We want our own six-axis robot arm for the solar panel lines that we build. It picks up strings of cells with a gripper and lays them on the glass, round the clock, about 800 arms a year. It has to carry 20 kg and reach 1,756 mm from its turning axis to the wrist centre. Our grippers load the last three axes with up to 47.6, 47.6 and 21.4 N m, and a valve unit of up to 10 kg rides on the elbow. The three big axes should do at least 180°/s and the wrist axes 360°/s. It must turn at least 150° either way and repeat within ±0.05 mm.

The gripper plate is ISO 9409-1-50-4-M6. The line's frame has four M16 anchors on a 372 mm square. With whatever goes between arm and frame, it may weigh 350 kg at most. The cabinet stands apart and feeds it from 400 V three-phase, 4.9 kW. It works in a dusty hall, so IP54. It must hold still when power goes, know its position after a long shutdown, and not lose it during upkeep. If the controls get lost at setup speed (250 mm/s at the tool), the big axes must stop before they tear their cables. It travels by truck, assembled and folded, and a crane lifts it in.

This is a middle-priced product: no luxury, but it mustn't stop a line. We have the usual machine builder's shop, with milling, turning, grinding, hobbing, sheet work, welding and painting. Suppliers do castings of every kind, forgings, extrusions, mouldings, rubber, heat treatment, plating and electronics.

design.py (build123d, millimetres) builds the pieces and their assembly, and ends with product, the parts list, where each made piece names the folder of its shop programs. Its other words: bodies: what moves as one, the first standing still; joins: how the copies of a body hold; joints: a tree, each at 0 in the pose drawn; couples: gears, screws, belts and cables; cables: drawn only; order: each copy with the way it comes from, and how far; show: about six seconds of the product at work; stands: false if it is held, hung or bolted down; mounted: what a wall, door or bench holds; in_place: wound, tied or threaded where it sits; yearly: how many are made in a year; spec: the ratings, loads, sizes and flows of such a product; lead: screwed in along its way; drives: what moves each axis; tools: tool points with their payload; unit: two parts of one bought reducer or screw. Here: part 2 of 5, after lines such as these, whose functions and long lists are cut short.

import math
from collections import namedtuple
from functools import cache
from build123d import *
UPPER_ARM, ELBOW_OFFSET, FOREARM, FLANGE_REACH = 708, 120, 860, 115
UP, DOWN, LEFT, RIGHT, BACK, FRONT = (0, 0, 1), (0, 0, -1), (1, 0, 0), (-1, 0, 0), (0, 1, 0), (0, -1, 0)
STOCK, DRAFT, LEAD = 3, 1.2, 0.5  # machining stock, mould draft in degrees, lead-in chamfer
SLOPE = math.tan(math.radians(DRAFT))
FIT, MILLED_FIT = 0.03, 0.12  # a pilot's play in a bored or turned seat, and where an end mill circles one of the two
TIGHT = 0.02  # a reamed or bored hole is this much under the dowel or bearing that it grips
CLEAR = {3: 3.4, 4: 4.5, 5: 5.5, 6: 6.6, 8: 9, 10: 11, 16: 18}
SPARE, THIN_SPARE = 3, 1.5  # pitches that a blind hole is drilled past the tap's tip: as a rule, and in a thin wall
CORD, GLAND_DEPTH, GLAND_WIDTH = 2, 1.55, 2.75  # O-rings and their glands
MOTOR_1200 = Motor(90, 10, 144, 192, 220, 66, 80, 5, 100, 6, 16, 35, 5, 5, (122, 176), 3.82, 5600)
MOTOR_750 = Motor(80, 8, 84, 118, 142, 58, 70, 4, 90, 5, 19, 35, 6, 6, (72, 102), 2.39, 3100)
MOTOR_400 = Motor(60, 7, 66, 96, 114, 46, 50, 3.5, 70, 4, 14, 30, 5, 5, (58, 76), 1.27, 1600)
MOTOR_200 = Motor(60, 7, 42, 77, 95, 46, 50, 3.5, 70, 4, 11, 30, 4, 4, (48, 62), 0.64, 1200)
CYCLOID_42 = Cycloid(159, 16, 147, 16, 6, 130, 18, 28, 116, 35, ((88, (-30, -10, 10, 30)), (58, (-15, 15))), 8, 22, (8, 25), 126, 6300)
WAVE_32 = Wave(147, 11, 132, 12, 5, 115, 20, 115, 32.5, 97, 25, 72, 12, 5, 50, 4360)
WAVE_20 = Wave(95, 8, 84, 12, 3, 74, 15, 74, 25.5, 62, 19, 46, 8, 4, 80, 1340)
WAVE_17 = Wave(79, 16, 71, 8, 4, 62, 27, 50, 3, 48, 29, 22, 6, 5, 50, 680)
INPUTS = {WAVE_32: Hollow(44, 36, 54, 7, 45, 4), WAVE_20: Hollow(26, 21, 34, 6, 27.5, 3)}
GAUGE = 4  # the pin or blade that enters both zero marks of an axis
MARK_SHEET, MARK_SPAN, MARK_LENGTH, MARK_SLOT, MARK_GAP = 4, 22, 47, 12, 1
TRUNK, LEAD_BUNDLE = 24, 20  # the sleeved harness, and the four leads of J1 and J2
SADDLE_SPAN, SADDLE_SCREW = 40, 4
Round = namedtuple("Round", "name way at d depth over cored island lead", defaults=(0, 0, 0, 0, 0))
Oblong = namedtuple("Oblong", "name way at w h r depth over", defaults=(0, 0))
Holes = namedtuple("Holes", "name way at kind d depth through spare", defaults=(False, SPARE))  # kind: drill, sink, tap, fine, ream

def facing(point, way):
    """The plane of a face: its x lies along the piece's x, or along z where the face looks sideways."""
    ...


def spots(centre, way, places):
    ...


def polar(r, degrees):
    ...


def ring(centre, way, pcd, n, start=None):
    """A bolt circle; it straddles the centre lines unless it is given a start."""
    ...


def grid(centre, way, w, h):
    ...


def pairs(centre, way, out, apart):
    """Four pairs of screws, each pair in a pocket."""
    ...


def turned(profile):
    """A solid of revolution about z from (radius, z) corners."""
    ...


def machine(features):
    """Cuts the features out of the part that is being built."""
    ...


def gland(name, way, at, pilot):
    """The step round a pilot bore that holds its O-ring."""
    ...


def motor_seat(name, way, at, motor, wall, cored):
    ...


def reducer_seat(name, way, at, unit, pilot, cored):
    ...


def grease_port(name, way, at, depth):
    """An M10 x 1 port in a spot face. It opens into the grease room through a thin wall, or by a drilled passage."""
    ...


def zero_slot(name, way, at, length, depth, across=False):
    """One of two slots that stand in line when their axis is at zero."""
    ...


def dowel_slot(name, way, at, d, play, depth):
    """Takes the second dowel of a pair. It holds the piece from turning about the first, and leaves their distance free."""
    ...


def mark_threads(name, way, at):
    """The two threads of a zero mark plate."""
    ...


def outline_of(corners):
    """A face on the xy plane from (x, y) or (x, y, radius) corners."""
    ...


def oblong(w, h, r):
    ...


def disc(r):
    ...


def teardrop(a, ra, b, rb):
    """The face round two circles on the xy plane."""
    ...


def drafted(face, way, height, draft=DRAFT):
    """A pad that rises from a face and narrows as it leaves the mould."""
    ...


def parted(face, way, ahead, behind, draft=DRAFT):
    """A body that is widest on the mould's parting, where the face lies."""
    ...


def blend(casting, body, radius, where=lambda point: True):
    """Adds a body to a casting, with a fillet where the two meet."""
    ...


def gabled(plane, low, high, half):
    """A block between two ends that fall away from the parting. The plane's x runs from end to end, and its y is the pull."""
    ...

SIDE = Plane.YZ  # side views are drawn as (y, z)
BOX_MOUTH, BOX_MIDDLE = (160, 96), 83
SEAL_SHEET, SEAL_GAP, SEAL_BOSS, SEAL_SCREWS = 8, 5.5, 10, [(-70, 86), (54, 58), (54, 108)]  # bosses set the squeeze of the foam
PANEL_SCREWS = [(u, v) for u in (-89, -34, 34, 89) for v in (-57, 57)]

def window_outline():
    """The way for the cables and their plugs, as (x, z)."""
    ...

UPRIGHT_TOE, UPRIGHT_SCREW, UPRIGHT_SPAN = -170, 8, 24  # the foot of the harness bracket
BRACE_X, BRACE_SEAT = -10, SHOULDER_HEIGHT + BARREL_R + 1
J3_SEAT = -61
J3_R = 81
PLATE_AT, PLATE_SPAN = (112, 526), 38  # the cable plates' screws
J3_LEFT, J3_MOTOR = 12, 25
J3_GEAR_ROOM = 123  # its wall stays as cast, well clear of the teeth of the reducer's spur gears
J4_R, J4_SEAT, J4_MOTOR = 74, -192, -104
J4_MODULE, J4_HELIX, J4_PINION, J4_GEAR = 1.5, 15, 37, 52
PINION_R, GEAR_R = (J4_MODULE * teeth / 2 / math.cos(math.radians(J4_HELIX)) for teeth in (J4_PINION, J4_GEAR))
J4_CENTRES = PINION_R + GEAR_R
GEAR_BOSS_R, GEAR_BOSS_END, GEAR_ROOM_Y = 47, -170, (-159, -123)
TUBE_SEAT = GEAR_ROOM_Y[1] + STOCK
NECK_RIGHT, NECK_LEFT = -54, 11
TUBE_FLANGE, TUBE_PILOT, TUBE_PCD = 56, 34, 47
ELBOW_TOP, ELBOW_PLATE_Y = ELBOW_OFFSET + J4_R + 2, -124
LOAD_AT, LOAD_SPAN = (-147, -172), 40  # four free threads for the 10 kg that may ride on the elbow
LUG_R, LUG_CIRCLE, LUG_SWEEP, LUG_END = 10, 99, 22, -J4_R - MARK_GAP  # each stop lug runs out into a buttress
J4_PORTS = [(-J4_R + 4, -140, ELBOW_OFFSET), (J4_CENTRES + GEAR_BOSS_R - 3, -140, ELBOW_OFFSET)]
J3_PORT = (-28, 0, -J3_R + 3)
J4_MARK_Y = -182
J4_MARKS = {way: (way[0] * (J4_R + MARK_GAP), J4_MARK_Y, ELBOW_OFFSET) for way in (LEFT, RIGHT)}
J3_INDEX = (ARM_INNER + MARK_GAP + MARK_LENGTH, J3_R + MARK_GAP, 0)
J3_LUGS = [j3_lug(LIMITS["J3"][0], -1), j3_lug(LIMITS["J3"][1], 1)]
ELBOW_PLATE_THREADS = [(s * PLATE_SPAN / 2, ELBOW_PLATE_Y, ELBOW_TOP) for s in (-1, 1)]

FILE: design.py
ELBOW_CUTS = [
    Round("J3 reducer face", RIGHT, [(J3_SEAT, 0, 0)], 2 * J3_R + 6, over=STOCK + 1, cored=116),
    *reducer_seat("J3 reducer", RIGHT, (J3_SEAT, 0, 0), CYCLOID_42, CYCLOID_42.pilot, 116),
    Holes("clamping holes", RIGHT, [(LUG_END, *nose) for nose, _ in J3_LUGS], "drill", CLEAR[8], NECK_LEFT - LUG_END, True),  # hold the casting on the mill
    *grease_port("J4 grease outlet", RIGHT, J4_PORTS[0], 24),
    Oblong("J3 motor face", LEFT, [(J3_MOTOR, 0, 0)], 110, 110, 10, over=STOCK + 1),
    *motor_seat("J3 motor", LEFT, (J3_MOTOR, 0, 0), MOTOR_1200, 8, 68),
    *[cut for way, (x, y, z) in J4_MARKS.items() for cut in (
        Oblong("J4 mark seat", way, [(x, y - 3, z)], 48, 26, 10, over=4),
        Holes("J4 mark threads", way, [(x, y, z + s * MARK_SPAN / 2) for s in (-1, 1)], "tap", 4, 7.5))],
    *grease_port("J4 grease inlet", LEFT, J4_PORTS[1], 10),
    *grease_port("J3 grease inlet", DOWN, J3_PORT, 22),
    Round("J4 reducer face", FRONT, [(0, J4_SEAT, ELBOW_OFFSET)], 2 * J4_R + 10, over=STOCK + 2, cored=102),
    *reducer_seat("J4 reducer", FRONT, (0, J4_SEAT, ELBOW_OFFSET), WAVE_32, WAVE_32.rear, 102),
    Round("cable tube seat", FRONT, [(0, TUBE_SEAT, ELBOW_OFFSET)], TUBE_FLANGE + 4, over=STOCK + 1),
    gland("cable tube O-ring gland", FRONT, (0, TUBE_SEAT, ELBOW_OFFSET), TUBE_PILOT)._replace(cored=0),
    Round("cable tube bore", FRONT, [(0, TUBE_SEAT + GLAND_DEPTH, ELBOW_OFFSET)], TUBE_PILOT, J4_MOTOR - TUBE_SEAT + STOCK + 2, lead=0.3),
    Holes("cable tube threads", FRONT, ring((0, TUBE_SEAT, ELBOW_OFFSET), FRONT, TUBE_PCD, 4), "tap", 4, 8),
    Oblong("J4 motor face", BACK, [(J4_CENTRES + 8, J4_MOTOR, ELBOW_OFFSET)], 110, 106, 31.5, over=STOCK + 3),
    *motor_seat("J4 motor", BACK, (J4_CENTRES, J4_MOTOR, ELBOW_OFFSET), MOTOR_750, J4_MOTOR - GEAR_ROOM_Y[1] + 2, 60),
    Oblong("J3 mark seat", BACK, [(J3_INDEX[0] - 4, *J3_INDEX[1:])], 40, 56, 10, over=STOCK + 1),
    mark_threads("J3", BACK, J3_INDEX),
    Oblong("top pads", UP, [(0, LOAD_AT[0], ELBOW_TOP)], 84, 110, 10, over=STOCK + 3),
    Holes("load threads", UP, [(s * LOAD_SPAN / 2, y, ELBOW_TOP) for y in LOAD_AT for s in (-1, 1)], "tap", 6, 10),
    Holes("cable plate threads", UP, ELBOW_PLATE_THREADS, "tap", 6, 11),
]
ELBOW_NECK = [(-46, -56, 6), (-116, 14, 80), (-180, 56, 6), (-180, 88, 6), (-104, 90, 200), (30, 122, 22), (56, 40, 6)]


@cache
def elbow_solid():
    """The elbow before its cores; it is parted at x = 0."""
    along_j4 = Plane((0, 0, ELBOW_OFFSET), x_dir=LEFT, z_dir=FRONT)
    lengthwise = Plane((0, 0, 0), x_dir=BACK, z_dir=UP)
    with BuildPart() as head:  # the J4 reducer's barrel, and the boss of its pinion
        extrude(along_j4.offset(-J4_MOTOR) * disc(J4_R), J4_MOTOR - J4_SEAT + 10, FRONT)
        add(gabled(lengthwise, J4_SEAT - 20, J4_MOTOR - 3.5, 130), mode=Mode.INTERSECT)
        fillet(head.edges().filter_by(GeomType.ELLIPSE), 8)
        with BuildPart(mode=Mode.PRIVATE) as boss:
            extrude(along_j4.offset(-J4_MOTOR - 10) * teardrop((0, 0), GEAR_BOSS_R + 2, (J4_CENTRES, 0), GEAR_BOSS_R), J4_MOTOR - GEAR_BOSS_END + 14, FRONT)
            add(gabled(lengthwise, GEAR_BOSS_END - 2, 0, 130), mode=Mode.INTERSECT)
            fillet(boss.edges().filter_by(lambda e: e.bounding_box().max.Y < GEAR_BOSS_END + 2 and e.center().X > 1), 12)
        blend(head, boss.part, 4)
        extrude(along_j4.offset(-J4_MOTOR - 10) * outline_of([(0, -45), (J4_CENTRES + 43, -42, 8), (J4_CENTRES + 43, 42, 8), (0, 45)]), 26, FRONT)
        add(gabled(lengthwise, J4_SEAT - STOCK - 1.5, J4_MOTOR + STOCK + 2, 130), mode=Mode.INTERSECT)
        for front, rear in ((LOAD_AT[0] - 7, ELBOW_PLATE_Y + 8), (LOAD_AT[1] - 7, LOAD_AT[1] + 7)):
            add(parted(SIDE * outline_of([(front - 1, ELBOW_TOP - 16), (front, ELBOW_TOP + STOCK, 3), (rear, ELBOW_TOP + STOCK, 3), (rear + 1, ELBOW_TOP - 16)]), LEFT, 30, 30))
        for way, (x, y, z) in J4_MARKS.items():
            add(drafted(SIDE.offset(40 * way[0]) * Pos(y - 1, z) * oblong(18, 38, 3), way, abs(x) + 2 - 40))
    with BuildPart() as elbow:
        add(parted(SIDE * disc(J3_R + 0.5), LEFT, J3_LEFT, STOCK - J3_SEAT))
        fillet(elbow.edges().sort_by(Axis.X)[-1], 7)
        blend(elbow, drafted(SIDE * oblong(96, 96, 10), LEFT, J3_MOTOR + STOCK), 5)
        with BuildPart(mode=Mode.PRIVATE) as neck:
            add(parted(SIDE * outline_of(ELBOW_NECK), LEFT, NECK_LEFT, -NECK_RIGHT))
            fillet(neck.faces().sort_by(Axis.X)[0].edges() + neck.faces().sort_by(Axis.X)[-1].edges(), 4)
        blend(elbow, neck.part, 3)
        blend(elbow, head.part, 3, lambda p: p.Z < ELBOW_OFFSET - 20 and p.X < J4_R / 2)
        for nose, tail in J3_LUGS:
            blend(elbow, drafted(SIDE.offset(NECK_RIGHT + 12) * teardrop(nose, LUG_R + 0.3, tail, LUG_R - 2), RIGHT, NECK_RIGHT + 12 - LUG_END), 2)
        add(parted(SIDE * Pos(J3_INDEX[1] + STOCK - 10, 0) * oblong(20, 40, 3), LEFT, 4, 10 - J3_INDEX[0]))
    return elbow.part


@cache
def elbow_room():
    """The grease rooms of J3, which reaches into the neck, and of J4."""
    j3 = outline_of([(0, -10), (J3_GEAR_ROOM / 2 + 1, -10), (J3_GEAR_ROOM / 2, 44, 8), (36, 44, 3), (35.5, -J3_SEAT), (36.5, 100), (0, 100)])
    along_j4 = Plane((0, 0, ELBOW_OFFSET), x_dir=LEFT, z_dir=FRONT)
    with BuildPart() as j4:
        with BuildPart() as gears:
            extrude(along_j4.offset(-GEAR_ROOM_Y[1]) * teardrop((0, 0), 52, (J4_CENTRES, 0), 36), GEAR_ROOM_Y[1] - GEAR_ROOM_Y[0], FRONT)
            fillet(gears.edges().filter_by(lambda e: abs(e.tangent_at().Y) < 0.5), 4)
        extrude(along_j4.offset(-GEAR_ROOM_Y[0] - 8) * disc(WAVE_32.rear / 2 - STOCK - 1), 60, FRONT)
        extrude(along_j4.offset(-GEAR_ROOM_Y[1] + 8) * Pos(J4_CENTRES, 0) * disc(MOTOR_750.pilot / 2 - STOCK - 1), 46, BACK)
    with BuildPart() as neck:
        extrude(SIDE.offset(NECK_RIGHT + 18) * outline_of([(-40, -20, 10), (-93, 42, 10), (-93, 79, 10), (-8, 100, 10), (20, 40, 10)]), NECK_LEFT - NECK_RIGHT - 32, LEFT)
        fillet(neck.edges().filter_by(lambda e: abs(e.tangent_at().X) < 0.5), 4)
    return Pos(J3_SEAT, 0, 0) * Rot(0, 90, 0) * Solid.revolve(Plane.XZ * j3, 360, Axis.Z) + neck.part, j4.part


@cache
def elbow_casting():
    with BuildPart() as elbow:
        add(elbow_solid())
        add(list(elbow_room()), mode=Mode.SUBTRACT)
    return elbow.part


@cache
def make_elbow_housing():
    with BuildPart() as elbow:
        add(elbow_casting())
        machine(ELBOW_CUTS)
    return elbow.part


# ---------------------------------------------------------------- forearm (on the J4 axis, y as in the elbow)
FORE_ROOT, FORE_END, FORE_FLANGE = -235, -632, 12
ROOT_R, END_R, ROOT_PILOT, END_PILOT, SPIGOT = 69, 52, 90, 74, 4
ROOT_SCREWS, END_SCREWS = (55, 26), (43.5, 18)  # out from the axis, and apart
FORE_OUTSIDE = [(ROOT_R, FORE_ROOT - 20, 30), (43, -322, 160), (39, FORE_END + 44, 40), (END_R, FORE_END + 14, 12)]  # (radius, y)
FORE_INSIDE = [(38, FORE_ROOT - 20, 30), (35, -322, 160), (31.5, FORE_END + 60, 100), (30, FORE_END + 25, 60)]
BOSS_AT, BOSS_SPAN, BOSS_TOP = (-378, -512), 44, 49  # for the user's valve box
ROOT_DOWEL, END_DOWEL = polar(58, 45), polar(45, 45)
FORE_CUTS = [
    Round("root face", BACK, [(0, FORE_ROOT + SPIGOT, 0)], 2 * ROOT_R + 6, over=STOCK + 2, cored=70),
    Round("root spigot", BACK, [(0, FORE_ROOT + SPIGOT, 0)], 2 * ROOT_R + 6, SPIGOT, island=ROOT_PILOT - MILLED_FIT, lead=LEAD),
    Holes("root screw holes", BACK, pairs((0, FORE_ROOT, 0), BACK, *ROOT_SCREWS), "drill", CLEAR[8], FORE_FLANGE, True),
    Holes("root dowel hole", BACK, spots((0, FORE_ROOT, 0), BACK, [ROOT_DOWEL]), "ream", 6, 9),
    Round("wrist face", FRONT, [(0, FORE_END - SPIGOT, 0)], 2 * END_R + 6, over=STOCK + 2, cored=56),
    Round("wrist spigot", FRONT, [(0, FORE_END - SPIGOT, 0)], 2 * END_R + 6, SPIGOT, island=END_PILOT - MILLED_FIT, lead=LEAD),
    Holes("wrist screw holes", FRONT, pairs((0, FORE_END, 0), FRONT, *END_SCREWS), "drill", CLEAR[5], 10, True),
    Holes("wrist dowel hole", FRONT, spots((0, FORE_END, 0), FRONT, [END_DOWEL]), "ream", 4, 7),
    *[cut for way in (UP, DOWN, LEFT, RIGHT) for cut in (
        Oblong("root pocket", way, [tuple(Vector(way) * 47 + Vector(0, FORE_ROOT - FORE_FLANGE - 42, 0))], 52, 84, 6.5, over=ROOT_R - 46),
        Oblong("wrist pocket", way, [tuple(Vector(way) * 38.5 + Vector(0, FORE_END + 10 + 24, 0))], 38, 48, 5, over=END_R - 37)) ],
    Oblong("bosses", UP, [(0, y, BOSS_TOP) for y in BOSS_AT], 76, 32, 10, over=STOCK + 1),
    Holes("boss threads", UP, [(s * BOSS_SPAN / 2, y, BOSS_TOP) for y in BOSS_AT for s in (-1, 1)], "tap", 6, 10),
]


def about_y(corners):
    return Solid.revolve(outline_of(corners), 360, Axis.Y)


@cache
def forearm_solid():
    """The forearm before its core; it is parted at z = 0."""
    root, end = FORE_ROOT + SPIGOT + STOCK + 0.5, FORE_END - SPIGOT - STOCK - 0.5
    with BuildPart() as fore:
        add(about_y([(0, root + 1), (ROOT_R, root + 1), *FORE_OUTSIDE, (END_R, end - 1), (0, end - 1)]))
        add(gabled(SIDE, end, root, ROOT_R + 1), mode=Mode.INTERSECT)
        for y in BOSS_AT:
            blend(fore, drafted(Plane.XY.offset(22) * teardrop((-BOSS_SPAN / 2, y), 9.5, (BOSS_SPAN / 2, y), 9.5), UP, BOSS_TOP + STOCK - 22, 3), 5)
    return fore.part


@cache
def forearm_room():
    return about_y([(0, FORE_ROOT + 50), (38, FORE_ROOT + 50), *FORE_INSIDE, (30, FORE_END - 50), (0, FORE_END - 50)])


@cache
def forearm_casting():
    with BuildPart() as fore:
        add(forearm_solid())
        add(forearm_room(), mode=Mode.SUBTRACT)
    return fore.part


@cache
def make_forearm():
    with BuildPart() as fore:
        add(forearm_casting())
        machine(FORE_CUTS)
    return fore.part


# ---------------------------------------------------------------- wrist fork (origin at the wrist centre, y toward the elbow)
WRIST_R, FORK_HALF, FORK_GAP, FORK_REAR = 52, 62, 50, 186
FORK_NECK = FOREARM + FORE_END
THROAT = [(114, -WRIST_R - 4), (108, -36, 30), (66, 0, 16), (108, 36, 30), (114, WRIST_R + 4)]  # lets the nose swing 135 degrees
BELT_PITCH, BELT_TEETH, BELT_WIDTH, PULLEY_TEETH = 5, 84, 9, 28
J5_CENTRES = (BELT_TEETH - PULLEY_TEETH) * BELT_PITCH / 2
COVER_SCREWS = [(y, s * z) for y, z in ((34, 44), (100, 44), (178, 43)) for s in (-1, 1)]
MOTOR_PLATE_SCREWS = [(J5_CENTRES + u * 18, v * 38.5) for u in (-1, 1) for v in (-1, 1)]
SPIGOT_PILOT, SPIGOT_PCD = 66, 77
J5_FLOOR = FORK_GAP + 6  # the J5 reducer's flange is sunk into the cheek
LEAD_CLAMP_AT, J5_LEAD_WINDOW = (-FORK_HALF, 92, -21), [(89, -3, 4), (116, -3), (116, 33), (112, 33), (89, 13, 4)]
PLUG_PLATE_AT, PLUG_PLATE_SPAN = (-FORK_HALF, 128, 0), 78
WRIST_BRACE = (BRACE_X, 166, -WRIST_R - 4)
FORK_CUTS = [
    *[cut for way in (LEFT, RIGHT) for x in [way[0] * FORK_HALF] for cut in (
        Oblong("cover face", way, [(x, 75, 0)], 2 * WRIST_R + 16, 280, 10, over=STOCK + 3),
        Holes("cover threads", way, [(x, *p) for p in COVER_SCREWS], "tap", 4, 8, spare=THIN_SPARE))],
    Round("J5 flange seat", LEFT, [(FORK_HALF, 0, 0)], WAVE_20.od + 1, FORK_HALF - J5_FLOOR),
    Round("J5 reducer bore", LEFT, [(J5_FLOOR, 0, 0)], WAVE_20.body, J5_FLOOR - FORK_GAP + 2, lead=LEAD),
    Holes("J5 reducer threads", LEFT, ring((J5_FLOOR, 0, 0), LEFT, WAVE_20.pcd, WAVE_20.n), "tap", WAVE_20.screw, J5_FLOOR - FORK_GAP, True),
    Oblong("motor window", LEFT, [(FORK_HALF, J5_CENTRES, 0)], 63, 66, 6, 18),
    Holes("motor plate threads", LEFT, [(FORK_HALF, *p) for p in MOTOR_PLATE_SCREWS], "tap", 4, 8),
    Round("spigot bore", RIGHT, [(-FORK_HALF, 0, 0)], SPIGOT_PILOT, 14, lead=LEAD),
    Holes("spigot threads", RIGHT, ring((-FORK_HALF, 0, 0), RIGHT, SPIGOT_PCD, 6, 0), "tap", 4, 7.1),
    Holes("lead clamp thread", RIGHT, [LEAD_CLAMP_AT], "tap", 3, 8),
    Holes("plug plate threads", RIGHT, spots(PLUG_PLATE_AT, RIGHT, [(s * PLUG_PLATE_SPAN / 2, 0) for s in (-1, 1)]), "tap", 4, 8),
    zero_slot("J5", UP, (-FORK_GAP - 3, 0, WRIST_R), 14, 2.5),
    Round("neck face", BACK, [(0, FORK_NECK, 0)], 2 * END_R + 8, over=STOCK + 2, cored=60),
    gland("neck O-ring gland", BACK, (0, FORK_NECK, 0), END_PILOT)._replace(cored=60),
    Round("neck bore", BACK, [(0, FORK_NECK - GLAND_DEPTH, 0)], END_PILOT, SPIGOT + 1 - GLAND_DEPTH, cored=60, lead=0.3),
    Holes("neck threads", BACK, pairs((0, FORK_NECK, 0), BACK, *END_SCREWS), "tap", 5, 11),
    Holes("neck dowel hole", BACK, spots((0, FORK_NECK, 0), FRONT, [END_DOWEL]), "ream", 4 - TIGHT, 7),
    Round("brace seat", DOWN, [WRIST_BRACE], 40, over=STOCK + 1),
    Holes("brace thread", DOWN, [WRIST_BRACE], "tap", 6, 8),
]


def wrist_outline(inset=0, rear=FORK_REAR, corner=8):
    """The wrist seen from the side, as (y, z)."""
    r, c = WRIST_R - inset, corner
    face = Face(Wire([Edge.make_three_point_arc((0, r), (-r, 0), (0, -r)), *Wire.make_polygon([(0, -r), (rear - inset, -r), (rear - inset, r), (0, r)], close=False).edges()]))
    return face.fillet_2d(c, [v for v in face.vertices() if v.X > 1]) if c else face


def across_y(y, half_x, half_z, r):
    """A section of the wrist's neck: its flanks lean in from the parting."""
    lean = half_z * SLOPE
    corners = [(half_x, 0), (half_x - lean, half_z, r), (lean - half_x, half_z, r), (-half_x, 0), (lean - half_x, -half_z, r), (half_x - lean, -half_z, r)]
    return Plane((0, y, 0), x_dir=LEFT, z_dir=FRONT) * outline_of(corners)


@cache
def fork_solid():
    """The fork before its core; it is parted at z = 0."""
    wide = FORK_HALF + STOCK
    with BuildPart() as fork:
        extrude(SIDE * wrist_outline(corner=0), wide + 1, both=True)
        extrude(across_y(FORK_REAR, wide + 0.5, WRIST_R + 4, 1), FORK_REAR + WRIST_R + 1, FRONT, mode=Mode.INTERSECT)
        loft([across_y(y, *s) for y, *s in ((FORK_REAR, wide - 1.5, WRIST_R, 8), (FORK_REAR + 12, 58, WRIST_R - 0.5, 26), (FORK_REAR + 26, END_R - 1, END_R - 1.5, 48))])
        add(about_y([(0, FORK_REAR + 14), (END_R - 4, FORK_REAR + 14), (END_R, FORK_REAR + 26, 10), (END_R, FORK_NECK + 6), (0, FORK_NECK + 6)]))
        add(gabled(SIDE, -2 * WRIST_R, FORK_NECK + STOCK + 0.5, WRIST_R + 1), mode=Mode.INTERSECT)
        blend(fork, drafted(facing((*WRIST_BRACE[:2], 1 - WRIST_R), DOWN) * disc(14), DOWN, 5 + STOCK, 10), 2)
        with BuildPart(mode=Mode.SUBTRACT):  # the gap between the cheeks
            extrude(SIDE * outline_of([(-60, -WRIST_R - 4), *THROAT, (-60, WRIST_R + 4)]), FORK_GAP + 3, both=True)
            flare = (WRIST_R + 5) * SLOPE
            waist = outline_of([(s * x, s * z) for s in (1, -1) for x, z in ((FORK_GAP + flare, -WRIST_R - 5), (FORK_GAP, 0), (FORK_GAP + flare, WRIST_R + 5))])
            extrude(Plane.XZ * waist, 200, both=True, mode=Mode.INTERSECT)
    return fork.part


@cache
def fork_room():
    """The core: the J5 motor's room, open to the neck and, on the right, to the cover."""
    with BuildPart() as room:
        with BuildPart() as middle:
            profile = [(80, 0, 10), (114, -33, 12), (120, -44, 4), (FORK_REAR - 6, -42, 6), (FORK_REAR - 6, 42, 6), (120, 44, 4), (114, 33, 12)]
            extrude(SIDE * outline_of(profile), FORK_GAP - 2, both=True)
        loft([across_y(y, *s) for y, *s in ((FORK_REAR - 14, FORK_GAP - 3, 40, 10), (FORK_REAR + 8, 44, 38, 20), (FORK_REAR + 24, 33, 32.5, 30))], ruled=True)
        add(about_y([(0, FORK_REAR), (32, FORK_REAR), (32, FORK_NECK + 40), (0, FORK_NECK + 40)]))
        extrude(SIDE.offset(-40) * Pos(J5_CENTRES + 2, 0) * oblong(64, 66, 10), 50, RIGHT)
        extrude(SIDE.offset(-40) * outline_of(J5_LEAD_WINDOW), 50, RIGHT)
    return room.part


@cache
def fork_casting():
    with BuildPart() as fork:
        add(fork_solid())
        add(fork_room(), mode=Mode.SUBTRACT)
    return fork.part


@cache
def make_wrist_fork():
    with BuildPart() as fork:
        add(fork_casting())
        machine(FORK_CUTS)
    return fork.part


# ---------------------------------------------------------------- wrist covers (drawn as the left one)
GASKET, SQUEEZED = 1.5, 0.8  # flat rubber is screwed down to this share of its sheet
COVER_DEPTH, COVER_WALL, COVER_BEVEL, COVER_BOSS = 27, 4, 8, 6
BELT_COVER_DEPTH = 45  # the left one holds a whole bought reducer unit, and clears the pulleys by 3
COVER_SEAT = FORK_HALF + SQUEEZED * GASKET
COVER_SCREW_SEAT = COVER_SEAT + 12


def wrist_cover_cuts(depth):
    return [Oblong("joint face", RIGHT, [(COVER_SEAT, 67, 0)], 2 * WRIST_R + 16, 260, 10, over=3),
            *[Round("room for the reducer's flange", RIGHT, [(COVER_SEAT, 0, 0)], WAVE_20.od + 2, 2, cored=84)] * (depth == BELT_COVER_DEPTH),
            Holes("screw holes", RIGHT, [(COVER_SEAT, *p) for p in COVER_SCREWS], "drill", CLEAR[4], COVER_SCREW_SEAT - COVER_SEAT, True),
            Holes("counterbores", LEFT, [(COVER_SEAT + depth, *p) for p in COVER_SCREWS], "sink", 8, COVER_SEAT + depth - COVER_SCREW_SEAT)]


@cache
def wrist_cover_solid(depth):
    with BuildPart() as cover:
        add(drafted(SIDE.offset(COVER_SEAT - 2) * wrist_outline(corner=12), LEFT, depth + 2, 2))
        chamfer(cover.faces().sort_by(Axis.X)[-1].edges(), COVER_BEVEL)
        fillet(cover.edges().filter_by(lambda e: e.center().X > COVER_SEAT + depth - 13 and abs(e.tangent_at().X) < 0.01), 5)
    return cover.part


@cache
def wrist_cover_room(depth):
    top, lean = COVER_SEAT + depth, depth / 40
    with BuildPart() as room:
        loft([SIDE.offset(x) * wrist_outline(inset, rear, 5) for x, inset, rear in (
            (COVER_SEAT - 3, COVER_WALL, FORK_REAR), (top - 13.5, COVER_WALL + 1.2 * lean, FORK_REAR - 0.5), (top - COVER_WALL, COVER_BEVEL + 1.8 + lean, FORK_REAR - 12))], ruled=True)
        fillet(room.faces().sort_by(Axis.X)[-1].edges(), 3)
        for y, z in COVER_SCREWS:  # bosses, tied to the wall
            boss = teardrop((y, z), COVER_BOSS, (y + 8 * (y > 150), z * 1.2), COVER_BOSS + 2)
            add(drafted(SIDE.offset(COVER_SEAT - 4) * boss, LEFT, depth + 2, -2), mode=Mode.SUBTRACT)
    return room.part


@cache
def wrist_cover_casting(depth):
    with BuildPart() as cover:
        add(wrist_cover_solid(depth))
        add(wrist_cover_room(depth), mode=Mode.SUBTRACT)
    return cover.part


@cache
def make_wrist_cover(depth):
    with BuildPart() as cover:
        add(wrist_cover_casting(depth))
        machine(wrist_cover_cuts(depth))
    return cover.part


def wrist_gasket_outline():
    face = wrist_outline() - wrist_outline(COVER_WALL, corner=5)
    face += [teardrop((y, z), COVER_BOSS - 0.5, (y + 4 * (y > 150), z * 1.1), COVER_BOSS - 0.5) & wrist_outline() for y, z in COVER_SCREWS]
    return (face - [Pos(*p) * disc(CLEAR[4] / 2) for p in COVER_SCREWS]).face()


@cache
def make_wrist_gasket():
    with BuildPart() as gasket:
        extrude(wrist_gasket_outline(), GASKET, UP)
    return gasket.part


# ---------------------------------------------------------------- tilt housing (origin at the wrist centre, -z toward the flange)
TILT_HALF, NOSE_R, TILT_FACE, J6_ROOM = 48, 46, -55, 64
J5_SEAT, J5_WEB = J5_FLOOR + WAVE_20.flange, 6
J5_OUTPUT = J5_SEAT - WAVE_20.face
BEARING_5 = (50, 65, 7)  # the J5 support bearing and its seal have the same sizes
NOSE_PCD, NOSE_DOWELS = 75, [(s * 39.5, s * 11) for s in (-1, 1)]
TILT_CUTS = [
    *[Round("side face", way, [(way[0] * TILT_HALF, 0, 0)], 2 * WRIST_R + 8, over=STOCK + 2) for way in (LEFT, RIGHT)],
    Round("output seat", LEFT, [(TILT_HALF, 0, 0)], WAVE_20.output, TILT_HALF - J5_OUTPUT, lead=LEAD),
    Round("room for the input shaft", LEFT, [(J5_OUTPUT, 0, 0)], INPUTS[WAVE_20].shaft + 6, 3),
    Holes("output screw holes", LEFT, ring((J5_OUTPUT, 0, 0), LEFT, WAVE_20.opcd, WAVE_20.on), "drill", CLEAR[WAVE_20.bolt], J5_WEB + 1, True),
    Round("bearing seat", RIGHT, [(-TILT_HALF, 0, 0)], BEARING_5[1] - TIGHT, 2 * BEARING_5[2], cored=52, lead=LEAD),
    Round("shoulder", RIGHT, [(2 * BEARING_5[2] - TILT_HALF, 0, 0)], 61, 4, cored=52),
    Holes("output counterbores", RIGHT, ring((J6_ROOM / 2 - 1, 0, 0), RIGHT, WAVE_20.opcd, WAVE_20.on), "sink", 8, J5_OUTPUT - J5_WEB - J6_ROOM / 2 + 1),
    zero_slot("J5", RIGHT, (-TILT_HALF, -WRIST_R - 1, 0), 7, 8, True),
    Round("nose face", DOWN, [(0, 0, TILT_FACE)], 2 * NOSE_R + 8, over=STOCK + 2, cored=56),
    Holes("nose threads", DOWN, ring((0, 0, TILT_FACE), DOWN, NOSE_PCD, 4, 0), "tap", 5, 12),
    Holes("nose dowel hole", DOWN, [(*NOSE_DOWELS[1], TILT_FACE)], "ream", 4, 7),
    dowel_slot("nose dowel slot", DOWN, (*NOSE_DOWELS[0], TILT_FACE), 4, 1, 6),
]


@cache
def tilt_solid():
    """The tilt housing before its core; it is parted at y = 0."""
    end, face = TILT_HALF + STOCK + 0.5, TILT_FACE - STOCK - 0.5
    with BuildPart() as tilt:
        extrude(SIDE * disc(WRIST_R), end + 1, both=True)
        blend(tilt, Solid.extrude(disc(NOSE_R), (0, 0, face - 1)), 3)
        add(gabled(Plane.XY, -end, end, WRIST_R + 1), mode=Mode.INTERSECT)
        add(gabled(Plane(x_dir=UP, z_dir=RIGHT, origin=(0, 0, 0)), face, 2 * WRIST_R, WRIST_R + 1), mode=Mode.INTERSECT)
    return tilt.part


@cache
def tilt_room():
    with BuildPart() as room:
        extrude(Plane.XY.offset(TILT_FACE - 30) * oblong(J6_ROOM, J6_ROOM, 9), 140, UP)
        extrude(SIDE * outline_of([(-40, -100), (40, -100), (40, 12), (24.5, 44, 15), (-24.5, 44, 15), (-40, 12)]), 40, both=True, mode=Mode.INTERSECT)
        extrude(SIDE.offset(-20) * disc(27.5), 55, RIGHT)
    return room.part


@cache
def tilt_casting():
    with BuildPart() as tilt:
        add(tilt_solid())
        add(tilt_room(), mode=Mode.SUBTRACT)
    return tilt.part


@cache
def make_tilt_housing():
    with BuildPart() as tilt:
        add(tilt_casting())
        machine(TILT_CUTS)
    return tilt.part


# ---------------------------------------------------------------- turned pieces: (radius, z) corners, and their holes
def toothed(module, teeth, helix, backlash):
    """The face of an involute helical gear, with a gap on the x axis."""
    slant = math.cos(math.radians(helix))
    pitch, pressure = module * teeth / 2 / slant, math.atan(math.tan(math.radians(20)) / slant)
    base, root, tip = pitch * math.cos(pressure), pitch - 1.25 * module, pitch + module

    def half_tooth(r):
        roll = math.acos(min(base / r, 1))
        return math.degrees((math.pi * module / 2 - backlash) / (2 * pitch * slant) + math.tan(pressure) - pressure - math.tan(roll) + roll)

    low = root + 0.3 * module
    flank = [(root, half_tooth(low) + math.degrees(0.25 * module / root)), *((r, half_tooth(r)) for r in (low, (low + pitch) / 2, pitch, (pitch + tip) / 2, tip))]
    corners = [polar(r, (k + 0.5) * 360 / teeth + s * a) for k in range(teeth) for s in (-1, 1) for r, a in flank[::-s]]
    n, edges = len(flank), []
    for i in range(0, len(corners), n):
        edges += [Edge.make_line(*corners[i:i + 2]), Edge.make_spline(corners[i + 1:i + n])] if i % (2 * n) == 0 else [Edge.make_spline(corners[i:i + n - 1]), Edge.make_line(*corners[i + n - 2:i + n])]
        edges.append(Edge.make_line(corners[i + n - 1], corners[(i + n) % len(corners)]))
    return Face(Wire(edges))


def twist(pitch_r, length):
    """Degrees by which a tooth of J4's pair winds over this length."""
    return math.degrees(length * math.tan(math.radians(J4_HELIX)) / pitch_r)


def helical_teeth(teeth, pitch_r, width, hand):
    return Solid.extrude_linear_with_rotation(toothed(J4_MODULE, teeth, J4_HELIX, BACKLASH), (0, 0, 0), (0, 0, width), hand * twist(pitch_r, width))


# J4's pair reaches 17 m/s for under a second of each move. So its teeth are helical, and dip into semi-fluid grease, NLGI 00, which flows back into the mesh.
# They are finish hobbed last, on the ground seats, in bar tempered to 32 HRC, so nothing distorts them. Their flanks bear 700 MPa, and see 550 at peak torque.
BACKLASH = 0.06  # hobbed to size where a gear grinder would finish case-hardened teeth
J4_INPUT = J4_SEAT + WAVE_32.depth + INPUTS[WAVE_32].reach  # the end of the hollow input shaft
INPUT_END, INPUT_PCD, INPUT_BORE = INPUTS[WAVE_32].end, INPUTS[WAVE_32].pcd, INPUTS[WAVE_32].bore
GEAR_REAR, GEAR_FACE, GEAR_HUB, GEAR_SEAL = -130, 14, 66, (30, 56, 7)
GEAR_SEAT = GEAR_REAR - J4_INPUT
GEAR_WEB = GEAR_SEAT - 6
GEAR_TIP = GEAR_R + J4_MODULE
GEAR_OUTSIDE = [(GEAR_TIP, 0), (GEAR_TIP, GEAR_FACE), (GEAR_HUB / 2, GEAR_FACE), (GEAR_HUB / 2, GEAR_SEAT + 3), (GEAR_HUB / 2 - 1, GEAR_SEAT + 4)]

GEAR_INSIDE = [(GEAR_SEAL[1] / 2 + LEAD, 0), (GEAR_SEAL[1] / 2, LEAD), (GEAR_SEAL[1] / 2, GEAR_SEAL[2]), (26.75, GEAR_SEAL[2]), (26.75, GEAR_WEB), (INPUT_BORE / 2, GEAR_WEB),
               (INPUT_BORE / 2, GEAR_SEAT), (INPUT_END / 2, GEAR_SEAT), (INPUT_END / 2, GEAR_SEAT + 4 - LEAD), (INPUT_END / 2 + LEAD, GEAR_SEAT + 4)]
GEAR_HOLES = [Holes("screw holes", DOWN, ring((0, 0, GEAR_WEB), DOWN, INPUT_PCD, 6), "drill", CLEAR[4], GEAR_SEAT - GEAR_WEB, True)]


@cache
def make_j4_gear():
    with BuildPart() as gear:
        add(helical_teeth(J4_GEAR, GEAR_R, GEAR_FACE, -1))
        add(turned([(0, GEAR_FACE), *GEAR_OUTSIDE[2:], (0, GEAR_SEAT + 4)]))
        add(turned([(0, 0), *GEAR_INSIDE, (0, GEAR_SEAT + 4)]), mode=Mode.SUBTRACT)
        machine(GEAR_HOLES)
    return gear.part


PINION_HUB, PINION_TEETH_AT, PINION_LENGTH, PINION_TIP = 36, 20, 36, PINION_R + J4_MODULE
PINION_OUTSIDE = [(PINION_HUB / 2 - 1, 0), (PINION_HUB / 2, 1), (PINION_HUB / 2, PINION_TEETH_AT), (PINION_TIP, PINION_TEETH_AT), (PINION_TIP, PINION_LENGTH)]
PINION_INSIDE = [(MOTOR_750.shaft / 2 + LEAD, 0), (MOTOR_750.shaft / 2, LEAD), (MOTOR_750.shaft / 2, PINION_LENGTH)]


@cache
def make_j4_pinion():
    with BuildPart() as pinion:
        add(turned([(0, 0), *PINION_OUTSIDE[:3], (0, PINION_TEETH_AT)]))
        add(Pos(0, 0, PINION_TEETH_AT) * helical_teeth(J4_PINION, PINION_R, PINION_LENGTH - PINION_TEETH_AT, 1))
        add(turned([(0, 0), *PINION_INSIDE, (0, PINION_LENGTH)]), mode=Mode.SUBTRACT)
        Box(keyway_top(MOTOR_750), MOTOR_750.key, PINION_LENGTH, align=(Align.MIN, Align.CENTER, Align.MIN), mode=Mode.SUBTRACT)
    return pinion.part


TUBE_BORE, TUBE_REAR, TUBE_FRONT, TUBE_COLLAR, TUBE_TRACK = 24, -24, 100, 4, 22
TUBE_OUTSIDE = [(TUBE_PILOT / 2 - 1, TUBE_REAR), ((TUBE_PILOT - MILLED_FIT) / 2, TUBE_REAR + 1), ((TUBE_PILOT - MILLED_FIT) / 2, 0), (TUBE_FLANGE / 2, 0), (TUBE_FLANGE / 2, TUBE_COLLAR),
                (GEAR_SEAL[0] / 2, TUBE_COLLAR), (GEAR_SEAL[0] / 2, TUBE_TRACK), (GEAR_SEAL[0] / 2 - LEAD, TUBE_TRACK + 3), (GEAR_SEAL[0] / 2 - LEAD, TUBE_FRONT - 2), (GEAR_SEAL[0] / 2 - 1, TUBE_FRONT)]
TUBE_INSIDE = [(TUBE_BORE / 2 + 2, TUBE_REAR), (TUBE_BORE / 2, TUBE_REAR + 2), (TUBE_BORE / 2, TUBE_FRONT - 1), (TUBE_BORE / 2 + 1, TUBE_FRONT)]
TUBE_HOLES = [Holes("screw holes", UP, ring((0, 0, TUBE_COLLAR), UP, TUBE_PCD, 4), "drill", CLEAR[4], TUBE_COLLAR, True)]


def turned_piece(outside, inside, holes):
    with BuildPart() as piece:
        add(turned(outside + inside[::-1]))
        machine(holes)
    return piece.part


@cache
def make_cable_tube():
    """Lines the spinning bore of the J4 reducer; the lip seal runs on its hardened track."""
    return turned_piece(TUBE_OUTSIDE, TUBE_INSIDE, TUBE_HOLES)


J4_OUTPUT = J4_SEAT - WAVE_32.face
RING_R, RING_FACE, RING_SKIRT, RING_BORE = J4_R, J4_OUTPUT - FORE_ROOT, -7, 56
RING_FLOOR = RING_FACE - SPIGOT - 1
RING_OUTSIDE = [(RING_R - 1, RING_SKIRT), (RING_R, RING_SKIRT + 1), (RING_R, RING_FACE - 1), (RING_R - 1, RING_FACE)]
RING_INSIDE = [(WAVE_32.body / 2 + 2, RING_SKIRT), (WAVE_32.body / 2 + 2, -4), (WAVE_32.output / 2 + LEAD, -4), (WAVE_32.output / 2, LEAD - 4), (WAVE_32.output / 2, 0), (RING_BORE / 2, 0),
               (RING_BORE / 2, RING_FLOOR), (ROOT_PILOT / 2, RING_FLOOR), (ROOT_PILOT / 2, RING_FACE - GLAND_DEPTH - 0.3), (ROOT_PILOT / 2 + 0.3, RING_FACE - GLAND_DEPTH),
               (ROOT_PILOT / 2 + GLAND_WIDTH, RING_FACE - GLAND_DEPTH), (ROOT_PILOT / 2 + GLAND_WIDTH, RING_FACE)]
RING_HOLES = [
    Holes("counterbores", UP, ring((0, 0, RING_FLOOR), UP, WAVE_32.opcd, WAVE_32.on), "sink", 9.5, RING_FLOOR - 8),
    Holes("output screw holes", UP, ring((0, 0, 8), UP, WAVE_32.opcd, WAVE_32.on), "drill", CLEAR[5], 8, True),
    Holes("forearm threads", UP, pairs((0, 0, RING_FACE), UP, *ROOT_SCREWS), "tap", 8, 15),
    Holes("dowel hole", UP, spots((0, 0, RING_FACE), DOWN, [ROOT_DOWEL]), "ream", 6 - TIGHT, 8),
    *[Holes("J4 zero hole", way, [(way[0] * RING_R, 0, J4_OUTPUT - J4_MARK_Y + MARK_LENGTH - MARK_SLOT / 2)], "ream", GAUGE, 7) for way in J4_MARKS],
]


@cache
def make_output_ring():
    """Between the J4 reducer's output and the forearm."""
    return turned_piece(RING_OUTSIDE, RING_INSIDE, RING_HOLES)


SPIGOT_R, SPIGOT_COLLAR, SPIGOT_BORE = 44, 8, 40
JOURNAL = BEARING_5[0] + 0.01  # k5, ground for the bearing and the seal's lip
SPIGOT_STEP, SPIGOT_END = FORK_HALF - FORK_GAP, FORK_HALF - TILT_HALF + 2 * BEARING_5[2]
SPIGOT_OUTSIDE = [(SPIGOT_R - LEAD, -SPIGOT_COLLAR), (SPIGOT_R, LEAD - SPIGOT_COLLAR), (SPIGOT_R, 0), ((SPIGOT_PILOT - MILLED_FIT) / 2, 0), ((SPIGOT_PILOT - MILLED_FIT) / 2, SPIGOT_STEP - LEAD), (SPIGOT_PILOT / 2 - LEAD, SPIGOT_STEP),
                  (JOURNAL / 2, SPIGOT_STEP), (JOURNAL / 2, SPIGOT_END - 1.5), (BEARING_5[0] / 2 - 0.6, SPIGOT_END)]
SPIGOT_INSIDE = [(SPIGOT_BORE / 2 + 3, -SPIGOT_COLLAR), (SPIGOT_BORE / 2, 3 - SPIGOT_COLLAR), (SPIGOT_BORE / 2, SPIGOT_END)]
SPIGOT_HOLES = [Holes("counterbores", DOWN, ring((0, 0, -SPIGOT_COLLAR), DOWN, SPIGOT_PCD, 6, 0), "sink", 7.5, SPIGOT_COLLAR / 2),  # keep the heads off the leads
                Holes("screw holes", DOWN, ring((0, 0, -SPIGOT_COLLAR / 2), DOWN, SPIGOT_PCD, 6, 0), "drill", CLEAR[4], SPIGOT_COLLAR / 2, True)]


@cache
def make_j5_spigot():
    """Carries the tilt housing's second bearing; the J6 leads pass through it."""
    return turned_piece(SPIGOT_OUTSIDE, SPIGOT_INSIDE, SPIGOT_HOLES)


TOOL_HEIGHT = 16
J6_SEAT = WAVE_17.face + TOOL_HEIGHT - FLANGE_REACH
NOSE_END, NOSE_BORE, NOSE_SUNK = J6_SEAT - WAVE_17.flange + 0.5, 84.5, 5.5
NOSE_OUTSIDE = [(NOSE_R - 2, NOSE_END), (NOSE_R, J6_SEAT - 6), (NOSE_R, TILT_FACE - LEAD), (NOSE_R - LEAD, TILT_FACE)]
NOSE_INSIDE = [(NOSE_BORE / 2, NOSE_END), (NOSE_BORE / 2, J6_SEAT), (25 + GLAND_WIDTH, J6_SEAT), (25 + GLAND_WIDTH, J6_SEAT + GLAND_DEPTH), (25.3, J6_SEAT + GLAND_DEPTH), (25, J6_SEAT + GLAND_DEPTH + 0.3),
               (25, TILT_FACE - GLAND_DEPTH - 0.3), (25.3, TILT_FACE - GLAND_DEPTH), (25 + GLAND_WIDTH, TILT_FACE - GLAND_DEPTH), (25 + GLAND_WIDTH, TILT_FACE)]
NOSE_HOLES = [
    Holes("counterbores", DOWN, ring((0, 0, J6_SEAT), DOWN, NOSE_PCD, 4, 0), "sink", 9, NOSE_SUNK),
    Holes("screw holes", UP, ring((0, 0, TILT_FACE), UP, NOSE_PCD, 4, 0), "drill", CLEAR[5], TILT_FACE - J6_SEAT - NOSE_SUNK + 0.5, True),
    Holes("motor and reducer threads", UP, ring((0, 0, TILT_FACE), UP, MOTOR_200.pcd, 4) + ring((0, 0, TILT_FACE), UP, WAVE_17.pcd, WAVE_17.n), "tap", 4, TILT_FACE - J6_SEAT, True),
    Holes("dowel holes", UP, [(x, y, TILT_FACE) for x, y in NOSE_DOWELS], "ream", 4 - TIGHT, 5),
]


@cache
def make_j6_nose():
    """Carries the J6 motor and reducer."""
    return turned_piece(NOSE_OUTSIDE, NOSE_INSIDE, NOSE_HOLES)


CAP_SEAT, CAP_END, CAP_WEB = J6_SEAT - WAVE_17.flange, J6_SEAT - WAVE_17.face + 0.5, 3
CAP_OUTSIDE = [(35, CAP_END), (NOSE_R - 2, CAP_SEAT - 1), (NOSE_R - 2, CAP_SEAT)]
CAP_INSIDE = [(WAVE_17.output / 2 + 1, CAP_END), (WAVE_17.output / 2 + 1, CAP_END + 1.2), (WAVE_17.body / 2, CAP_END + 1.2), (WAVE_17.body / 2, CAP_SEAT - LEAD), (WAVE_17.body / 2 + LEAD, CAP_SEAT)]
CAP_HOLES = [Holes("counterbores", DOWN, ring((0, 0, CAP_END), DOWN, WAVE_17.pcd, WAVE_17.n), "sink", 7.5, CAP_SEAT - CAP_WEB - CAP_END),
             Holes("screw holes", DOWN, ring((0, 0, CAP_SEAT - CAP_WEB), DOWN, WAVE_17.pcd, WAVE_17.n), "drill", CLEAR[4], CAP_WEB, True),
             zero_slot("J6", DOWN, (0, 37.5, CAP_END), 10, 2.5, True)]


@cache
def make_nose_cap():
    """Shields the J6 reducer's seal; the reducer's screws hold it."""
    return turned_piece(CAP_OUTSIDE, CAP_INSIDE, CAP_HOLES)


# The tool face is ISO 9409-1-50-4-M6; its recess is free for 7 over the screws' heads
TOOL_D, TOOL_PILOT, TOOL_PCD, TOOL_RECESS, TOOL_BOSS = 63, 31.5, 50, 12, 10
TOOL_OUTSIDE = [(TOOL_D / 2 - LEAD, 0), (TOOL_D / 2, LEAD), (TOOL_D / 2, TOOL_HEIGHT - LEAD), (TOOL_D / 2 - LEAD, TOOL_HEIGHT), ((TOOL_BOSS - FIT) / 2, TOOL_HEIGHT),
                ((TOOL_BOSS - FIT) / 2, TOOL_HEIGHT + 2.5), (TOOL_BOSS / 2 - LEAD, TOOL_HEIGHT + 3), (0, TOOL_HEIGHT + 3)]
TOOL_INSIDE = [(TOOL_PILOT / 2 + LEAD, 0), (TOOL_PILOT / 2, LEAD), (TOOL_PILOT / 2, TOOL_RECESS), (0, TOOL_RECESS)]
TOOL_HOLES = [
    Holes("output screw holes", DOWN, ring((0, 0, TOOL_RECESS), DOWN, WAVE_17.opcd, WAVE_17.on), "drill", CLEAR[5], TOOL_HEIGHT - TOOL_RECESS, True),
    Holes("tool threads", DOWN, ring((0, 0, 0), DOWN, TOOL_PCD, 4), "tap", 6, 9),
    Holes("tool dowel hole", DOWN, [(0, -TOOL_PCD / 2, 0)], "ream", 6, 7),
    zero_slot("J6", UP, (0, TOOL_D / 2 + 1, TOOL_HEIGHT), 7, 5, True),
]


@cache
def make_tool_flange():
    return turned_piece(TOOL_OUTSIDE, TOOL_INSIDE, TOOL_HOLES)


# ---------------------------------------------------------------- sheet pieces
def pierced(face, holes):
    """A flat face less round holes (x, y, diameter)."""
    return (face - [Pos(x, y) * disc(d / 2) for x, y, d in holes]).face()


def plate(face, thickness, holes=()):
    with BuildPart() as piece:
        extrude(face, thickness, UP)
        machine(holes)
    return piece.part


# The panel takes two rectangular connectors of size 16B: cut-out 35 x 86, holes 32 x 103.
PANEL, PANEL_SHEET, PANEL_GASKET = (196, 132), 4, 2
SOCKETS_U, SOCKET_CUTOUT, SOCKET_SCREWS = (-61, -7), (35, 86), (32, 103)
BOARD, BOARD_CORNER, BOARD_SHEET, BOARD_HOLES, BOARD_SCREW_HOLE = (56, 78), 2, 1.6, (48, 70), 3.2
STANDOFF, CELLS_X, CELL_PEGS = 12, (-17.5, 0.5), (6, 23.24, 2.64)  # the AA holders stand on two pegs each
# The board comes out on the back of the lid and stays plugged in, so that its cells lie free to the fingers
HATCH_U, HATCH, LID, LID_SHEET, LID_GASKET = 50, (58, 80, 2), (66, 101, 6), 3, 1
LID_SCREWS = [(u, v) for u in (-22, 22) for v in (-45.5, 45.5)]
PANEL_HOLES = [
    Holes("connector threads", UP, [p for u in SOCKETS_U for p in grid((u, 0, PANEL_SHEET), UP, *SOCKET_SCREWS)], "tap", 4, PANEL_SHEET, True),
    Holes("lid threads", UP, spots((HATCH_U, 0, PANEL_SHEET), UP, LID_SCREWS), "tap", 4, PANEL_SHEET, True),
]
LID_HOLES = [Holes("standoff holes", UP, grid((0, 0, LID_SHEET), UP, *BOARD_HOLES), "drill", 4.2, LID_SHEET, True)]


def panel_outline():
    return pierced(oblong(*PANEL, 6) - [Pos(u, 0) * oblong(*SOCKET_CUTOUT, 2) for u in SOCKETS_U] - Pos(HATCH_U, 0) * oblong(*HATCH), [(u, v, CLEAR[5]) for u, v in PANEL_SCREWS])


@cache
def make_connector_panel():
    return plate(panel_outline(), PANEL_SHEET, PANEL_HOLES)


def panel_gasket_outline():
    return pierced(oblong(*PANEL, 6) - oblong(BOX_MOUTH[0] + 4, BOX_MOUTH[1] + 4, 10), [(u, v, CLEAR[5]) for u, v in PANEL_SCREWS])


@cache
def make_panel_gasket():
    return plate(panel_gasket_outline(), PANEL_GASKET)


def lid_outline():
    return pierced(oblong(*LID), [(u, v, CLEAR[4]) for u, v in LID_SCREWS])


@cache
def make_battery_lid():
    return plate(lid_outline(), LID_SHEET, LID_HOLES)


def lid_gasket_outline():
    return (lid_outline() - oblong(*HATCH)).face()


@cache
def make_lid_gasket():
    return plate(lid_gasket_outline(), LID_GASKET)


# The cables as (x, z, diameter): the harness, the encoder leads that join it, and the leads of J1 and J2.
SEAL_CABLES = [(-53, 63, TRUNK), (-9, 63, 12), (-58, 108, 10), (-9, 112, 6), (-42, 92, 10), (4, 98, 6)]
SEAL_GRIP, SEAL_PLATE_SHEET = 0.75, 3  # each hole is this share of its cable


def seal_blank():
    return Pos(0, BOX_MIDDLE) * oblong(BOX_MOUTH[0] - 2, BOX_MOUTH[1] - 2, 12)


def box_seal_outline():
    return pierced(seal_blank(), [(x, z, SEAL_GRIP * d) for x, z, d in SEAL_CABLES] + [(x, z, SEAL_BOSS - 0.5) for x, z in SEAL_SCREWS])


@cache
def make_box_seal():
    """Closed-cell foam that shuts the box against the drum."""
    return plate(box_seal_outline(), SEAL_SHEET)  # the fitter slits it to each cable


def seal_plate_outline():
    return pierced(seal_blank() - window_outline(), [(x, z, CLEAR[4]) for x, z in SEAL_SCREWS])


@cache
def make_seal_plate():
    """Presses the foam against the wall in the box."""
    return plate(seal_plate_outline(), SEAL_PLATE_SHEET)


@cache
def make_battery_board():
    """Keeps the six encoders counting while the cabinet is off."""
    pegs = [(x + s * CELL_PEGS[0], s * CELL_PEGS[1], CELL_PEGS[2]) for x in CELLS_X for s in (-1, 1)]
    return plate(pierced(oblong(*BOARD, BOARD_CORNER), [(x, y, BOARD_SCREW_HOLE) for x, y, _ in grid((0, 0, 0), UP, *BOARD_HOLES)] + pegs), BOARD_SHEET)


MOTOR_PLATE, MOTOR_PLATE_SHEET, BELT_TAKE_UP = [(30, 33), (25, 44)], 5, 1.5  # its corners clear the cover by 3
MOTOR_PLATE_HOLES = [Holes("motor threads", UP, ring((0, 0, MOTOR_PLATE_SHEET), UP, MOTOR_400.pcd, 4), "tap", 4, MOTOR_PLATE_SHEET, True)]


def motor_plate_outline():
    slots = [teardrop((y - J5_CENTRES - BELT_TAKE_UP, z), 2.3, (y - J5_CENTRES + BELT_TAKE_UP, z), 2.3) for y, z in MOTOR_PLATE_SCREWS]
    corners = [(u * x, v * y, 5) for u, v in ((1, 1), (-1, 1), (-1, -1), (1, -1)) for x, y in MOTOR_PLATE[::u * v]]
    return pierced(outline_of(corners) - slots, [(0, 0, MOTOR_400.pilot + 0.4)])


@cache
def make_j5_motor_plate():
    """Slides in its slots to tension the belt."""
    return plate(motor_plate_outline(), MOTOR_PLATE_SHEET, MOTOR_PLATE_HOLES)


BRACKET_SHEET, BRACKET_FOOT, BRACKET_TONGUE, BRACKET_TIP = 4, (60, 22, 5), (115, 24, 5), 28
ELBOW_TRUNK, ELBOW_TRUNK_TURN = (-54, -62), 45  # the harness comes from ahead, so its loop stays open when J3 folds back
ELBOW_SADDLE = Pos(*ELBOW_TRUNK) * Rot(0, 0, 90 + ELBOW_TRUNK_TURN)
BRACKET_HOLES = [Holes("saddle threads", UP, [tuple((ELBOW_SADDLE * Pos(s * SADDLE_SPAN / 2, 0, BRACKET_SHEET)).position) for s in (-1, 1)], "tap", SADDLE_SCREW, BRACKET_SHEET, True)]


def bracket_outline():
    foot, tongue = Pos(0, ELBOW_PLATE_Y) * oblong(*BRACKET_FOOT), ELBOW_SADDLE * Pos(BRACKET_TIP - BRACKET_TONGUE[0] / 2, 0) * oblong(*BRACKET_TONGUE)
    return pierced((foot + tongue).face(), [(x, y, CLEAR[6]) for x, y, _ in ELBOW_PLATE_THREADS])


@cache
def make_elbow_bracket():
    """Holds the end of the harness behind J4."""
    return plate(bracket_outline(), BRACKET_SHEET, BRACKET_HOLES)


def mark_outline(length):
    half = [(17, -6, 3), (17, 6, 3), (6, 8, 3), (6, length, 1), (GAUGE / 2, length), (GAUGE / 2, length - MARK_SLOT, 1)]
    return pierced(outline_of(half + [(-c[0], *c[1:]) for c in half[::-1]]), [(s * MARK_SPAN / 2, 0, CLEAR[4]) for s in (-1, 1)])


@cache
def make_zero_mark(length):
    """At zero its slot stands in line with a hole or slot on the next link. It is set and locked when the arm is calibrated."""
    return plate(mark_outline(length), MARK_SHEET)


# The four wrist leads end in latched connectors under the right cover
PLUG_PLATE, PLUG_PLATE_SHEET, WRIST_PLUG_PITCH, SOCKET_LUG = (88, 24, 3), 2, 16.5, (11, -8.5)
WRIST_PLUG_SEATS = [Pos(k * WRIST_PLUG_PITCH + SOCKET_LUG[1] / 2, 0, PLUG_PLATE_SHEET) * Rot(0, 0, 90) for k in (1.5, 0.5, -0.5, -1.5)]
PLUG_PLATE_HOLES = [Holes("socket threads", UP, [tuple((seat * Pos(*SOCKET_LUG, 0)).position) for seat in WRIST_PLUG_SEATS], "tap", 3, PLUG_PLATE_SHEET, True)]


def plug_plate_outline():
    return pierced(Pos(0, 5.5) * oblong(*PLUG_PLATE), [(s * PLUG_PLATE_SPAN / 2, 0, CLEAR[4]) for s in (-1, 1)])


@cache
def make_plug_plate():
    return plate(plug_plate_outline(), PLUG_PLATE_SHEET, PLUG_PLATE_HOLES)


def bent_strip(legs, angles, thickness, radius, width, start):
    """A strip along +y from start: straight legs, with a bend toward +z (or away, if negative) between each two."""
    at, aim, middle = Vector(start, thickness / 2), 0, []
    for leg, angle in zip(legs, [*angles, 0]):
        middle.append(Edge.make_line(at, at := at + Vector(polar(leg, aim))))
        if angle:
            side = math.copysign(90, angle)
            centre = at + Vector(polar(radius + thickness / 2, aim + side))
            arc = [centre + Vector(polar(radius + thickness / 2, aim - side + angle * f)) for f in (0, 0.5, 1)]
            middle.append(Edge.make_three_point_arc(*arc))
            at, aim = arc[-1], aim + angle
    faces = []
    for edge in middle:
        rims = [[edge @ f + (edge % f).cross(Vector(UP)) * s * thickness / 2 for f in (0, 0.5, 1)] for s in (-1, 1)]
        sides = [Edge.make_line(r[0], r[2]) if edge.geom_type == GeomType.LINE else Edge.make_three_point_arc(*r) for r in rims]
        faces.append(Face(Wire([*sides, Edge.make_line(rims[0][0], rims[1][0]), Edge.make_line(rims[0][2], rims[1][2])])))
    solids = [Solid.extrude(SIDE.offset(-width / 2) * f, (width, 0, 0)) for f in faces]
    return solids[0].fuse(*solids[1:]).clean()


def leg_end(legs, angles, thickness, radius, start, back):
    """The underside of a bent strip's last leg, this far back from its end."""
    place = Pos(0, start, 0)
    for leg, angle in zip(legs, angles):
        lift = radius + thickness if angle > 0 else -radius
        place = place * Pos(0, leg, lift) * Rot(angle, 0, 0) * Pos(0, 0, -lift)
    return place * Pos(0, legs[-1] - back, 0)


CLAMP_SHEET = 4
CLAMP_PLATE = dict(legs=(42, 24), angles=(50,), thickness=CLAMP_SHEET, radius=CLAMP_SHEET, start=-12)
CLAMP_PLATE_WIDTH, CLAMP_BACK = 58, 11
CLAMP_SEAT = leg_end(**CLAMP_PLATE, back=CLAMP_BACK)
CLAMP_WAY = tuple(Plane(CLAMP_SEAT).z_dir)
CLAMP_PLATE_HOLES = [Holes("saddle threads", CLAMP_WAY, [tuple((CLAMP_SEAT * Pos(s * SADDLE_SPAN / 2, 0, CLAMP_SHEET)).position) for s in (-1, 1)], "tap", SADDLE_SCREW, CLAMP_SHEET, True)]


@cache
def make_cable_plate():
    """Holds the harness where it leaves a pocket of the upper arm."""
    with BuildPart() as piece:
        add(bent_strip(**CLAMP_PLATE, width=CLAMP_PLATE_WIDTH))
        machine([Holes("screw holes", UP, [(s * PLATE_SPAN / 2, 0, CLAMP_SHEET) for s in (-1, 1)], "drill", CLEAR[6], CLAMP_SHEET, True), *CLAMP_PLATE_HOLES])
    return piece.part


UPRIGHT = dict(legs=(16, 3), angles=(90,), thickness=CLAMP_SHEET, radius=CLAMP_SHEET, start=0)
UPRIGHT_WIDTH, UPRIGHT_HEAD, UPRIGHT_HEIGHT, UPRIGHT_BACK = 44, 84, 52, 54  # the head stands back from the foot, which leaves the J2 loop its length
UPRIGHT_PITCH, UPRIGHT_FALL = 56, 20  # the harness arches through two saddles this far apart, and falls toward that loop by this many degrees
UPRIGHT_ROOT = leg_end(**UPRIGHT, back=0)
UPRIGHT_SEATS = [UPRIGHT_ROOT * Pos(s * UPRIGHT_PITCH / 2 - UPRIGHT_BACK, UPRIGHT_HEIGHT / 2, CLAMP_SHEET) * Rot(0, 0, 90 - s * UPRIGHT_FALL) for s in (-1, 1)]
UPRIGHT_HOLES = [Holes("saddle threads", FRONT, [tuple((seat * Pos(s * SADDLE_SPAN / 2, 0, 0)).position) for seat in UPRIGHT_SEATS for s in (-1, 1)], "tap", SADDLE_SCREW, CLAMP_SHEET, True),
                 Holes("screw holes", UP, [(s * UPRIGHT_SPAN / 2, UPRIGHT_SCREW, CLAMP_SHEET) for s in (-1, 1)], "drill", CLEAR[6], CLAMP_SHEET, True)]


def upright_outline():
    """The head and its arm, from the end of the bent foot."""
    front, rear = (s * UPRIGHT_HEAD / 2 - UPRIGHT_BACK for s in (1, -1))
    return outline_of([(rear, 0, 4), (UPRIGHT_WIDTH / 2, 0), (UPRIGHT_WIDTH / 2, 16, 8), (front, UPRIGHT_HEIGHT, 8), (rear, UPRIGHT_HEIGHT, 8)])


@cache
def make_harness_bracket():
    """Its upright holds the harness along the swivel's right side."""
    with BuildPart() as piece:
        add(bent_strip(**UPRIGHT, width=UPRIGHT_WIDTH))
        extrude(UPRIGHT_ROOT * upright_outline(), CLAMP_SHEET, FRONT)
        machine(UPRIGHT_HOLES)
    return piece.part


WRIST_LEAD, CLAMP_BLOCK, CLAMP_PITCH, CLAMP_LIFT = 6, (24, 10, 13), 14, 7
FINGER = dict(legs=(10, 18), angles=(90,), thickness=2, radius=2, start=-CLAMP_LIFT - 14)
FINGER_WIDTH, FINGER_SCREWS = 18, [(s * 5, -16) for s in (-1, 1)]
FINGER_SEAT = leg_end(**FINGER, back=6) * Rot(180, 0, 0)
FINGER_HOLES = [Holes("clamp thread", BACK, [tuple(FINGER_SEAT.position)], "tap", 3, FINGER["thickness"], True),
                Holes("screw holes", UP, [(*p, FINGER["thickness"]) for p in FINGER_SCREWS], "drill", CLEAR[3], FINGER["thickness"], True)]


@cache
def make_lead_finger():
    """Turns with the J6 motor inside the spigot, and carries the clamp of its leads."""
    with BuildPart() as piece:
        add(bent_strip(**FINGER, width=FINGER_WIDTH))
        machine(FINGER_HOLES)
    return piece.part


# ---------------------------------------------------------------- shipping braces
POST_END = 16


def open_slot(a, b, screw):
    """A brace slides off its slackened screws through these."""
    return teardrop(a, CLEAR[screw] / 2, b, CLEAR[screw] / 2)
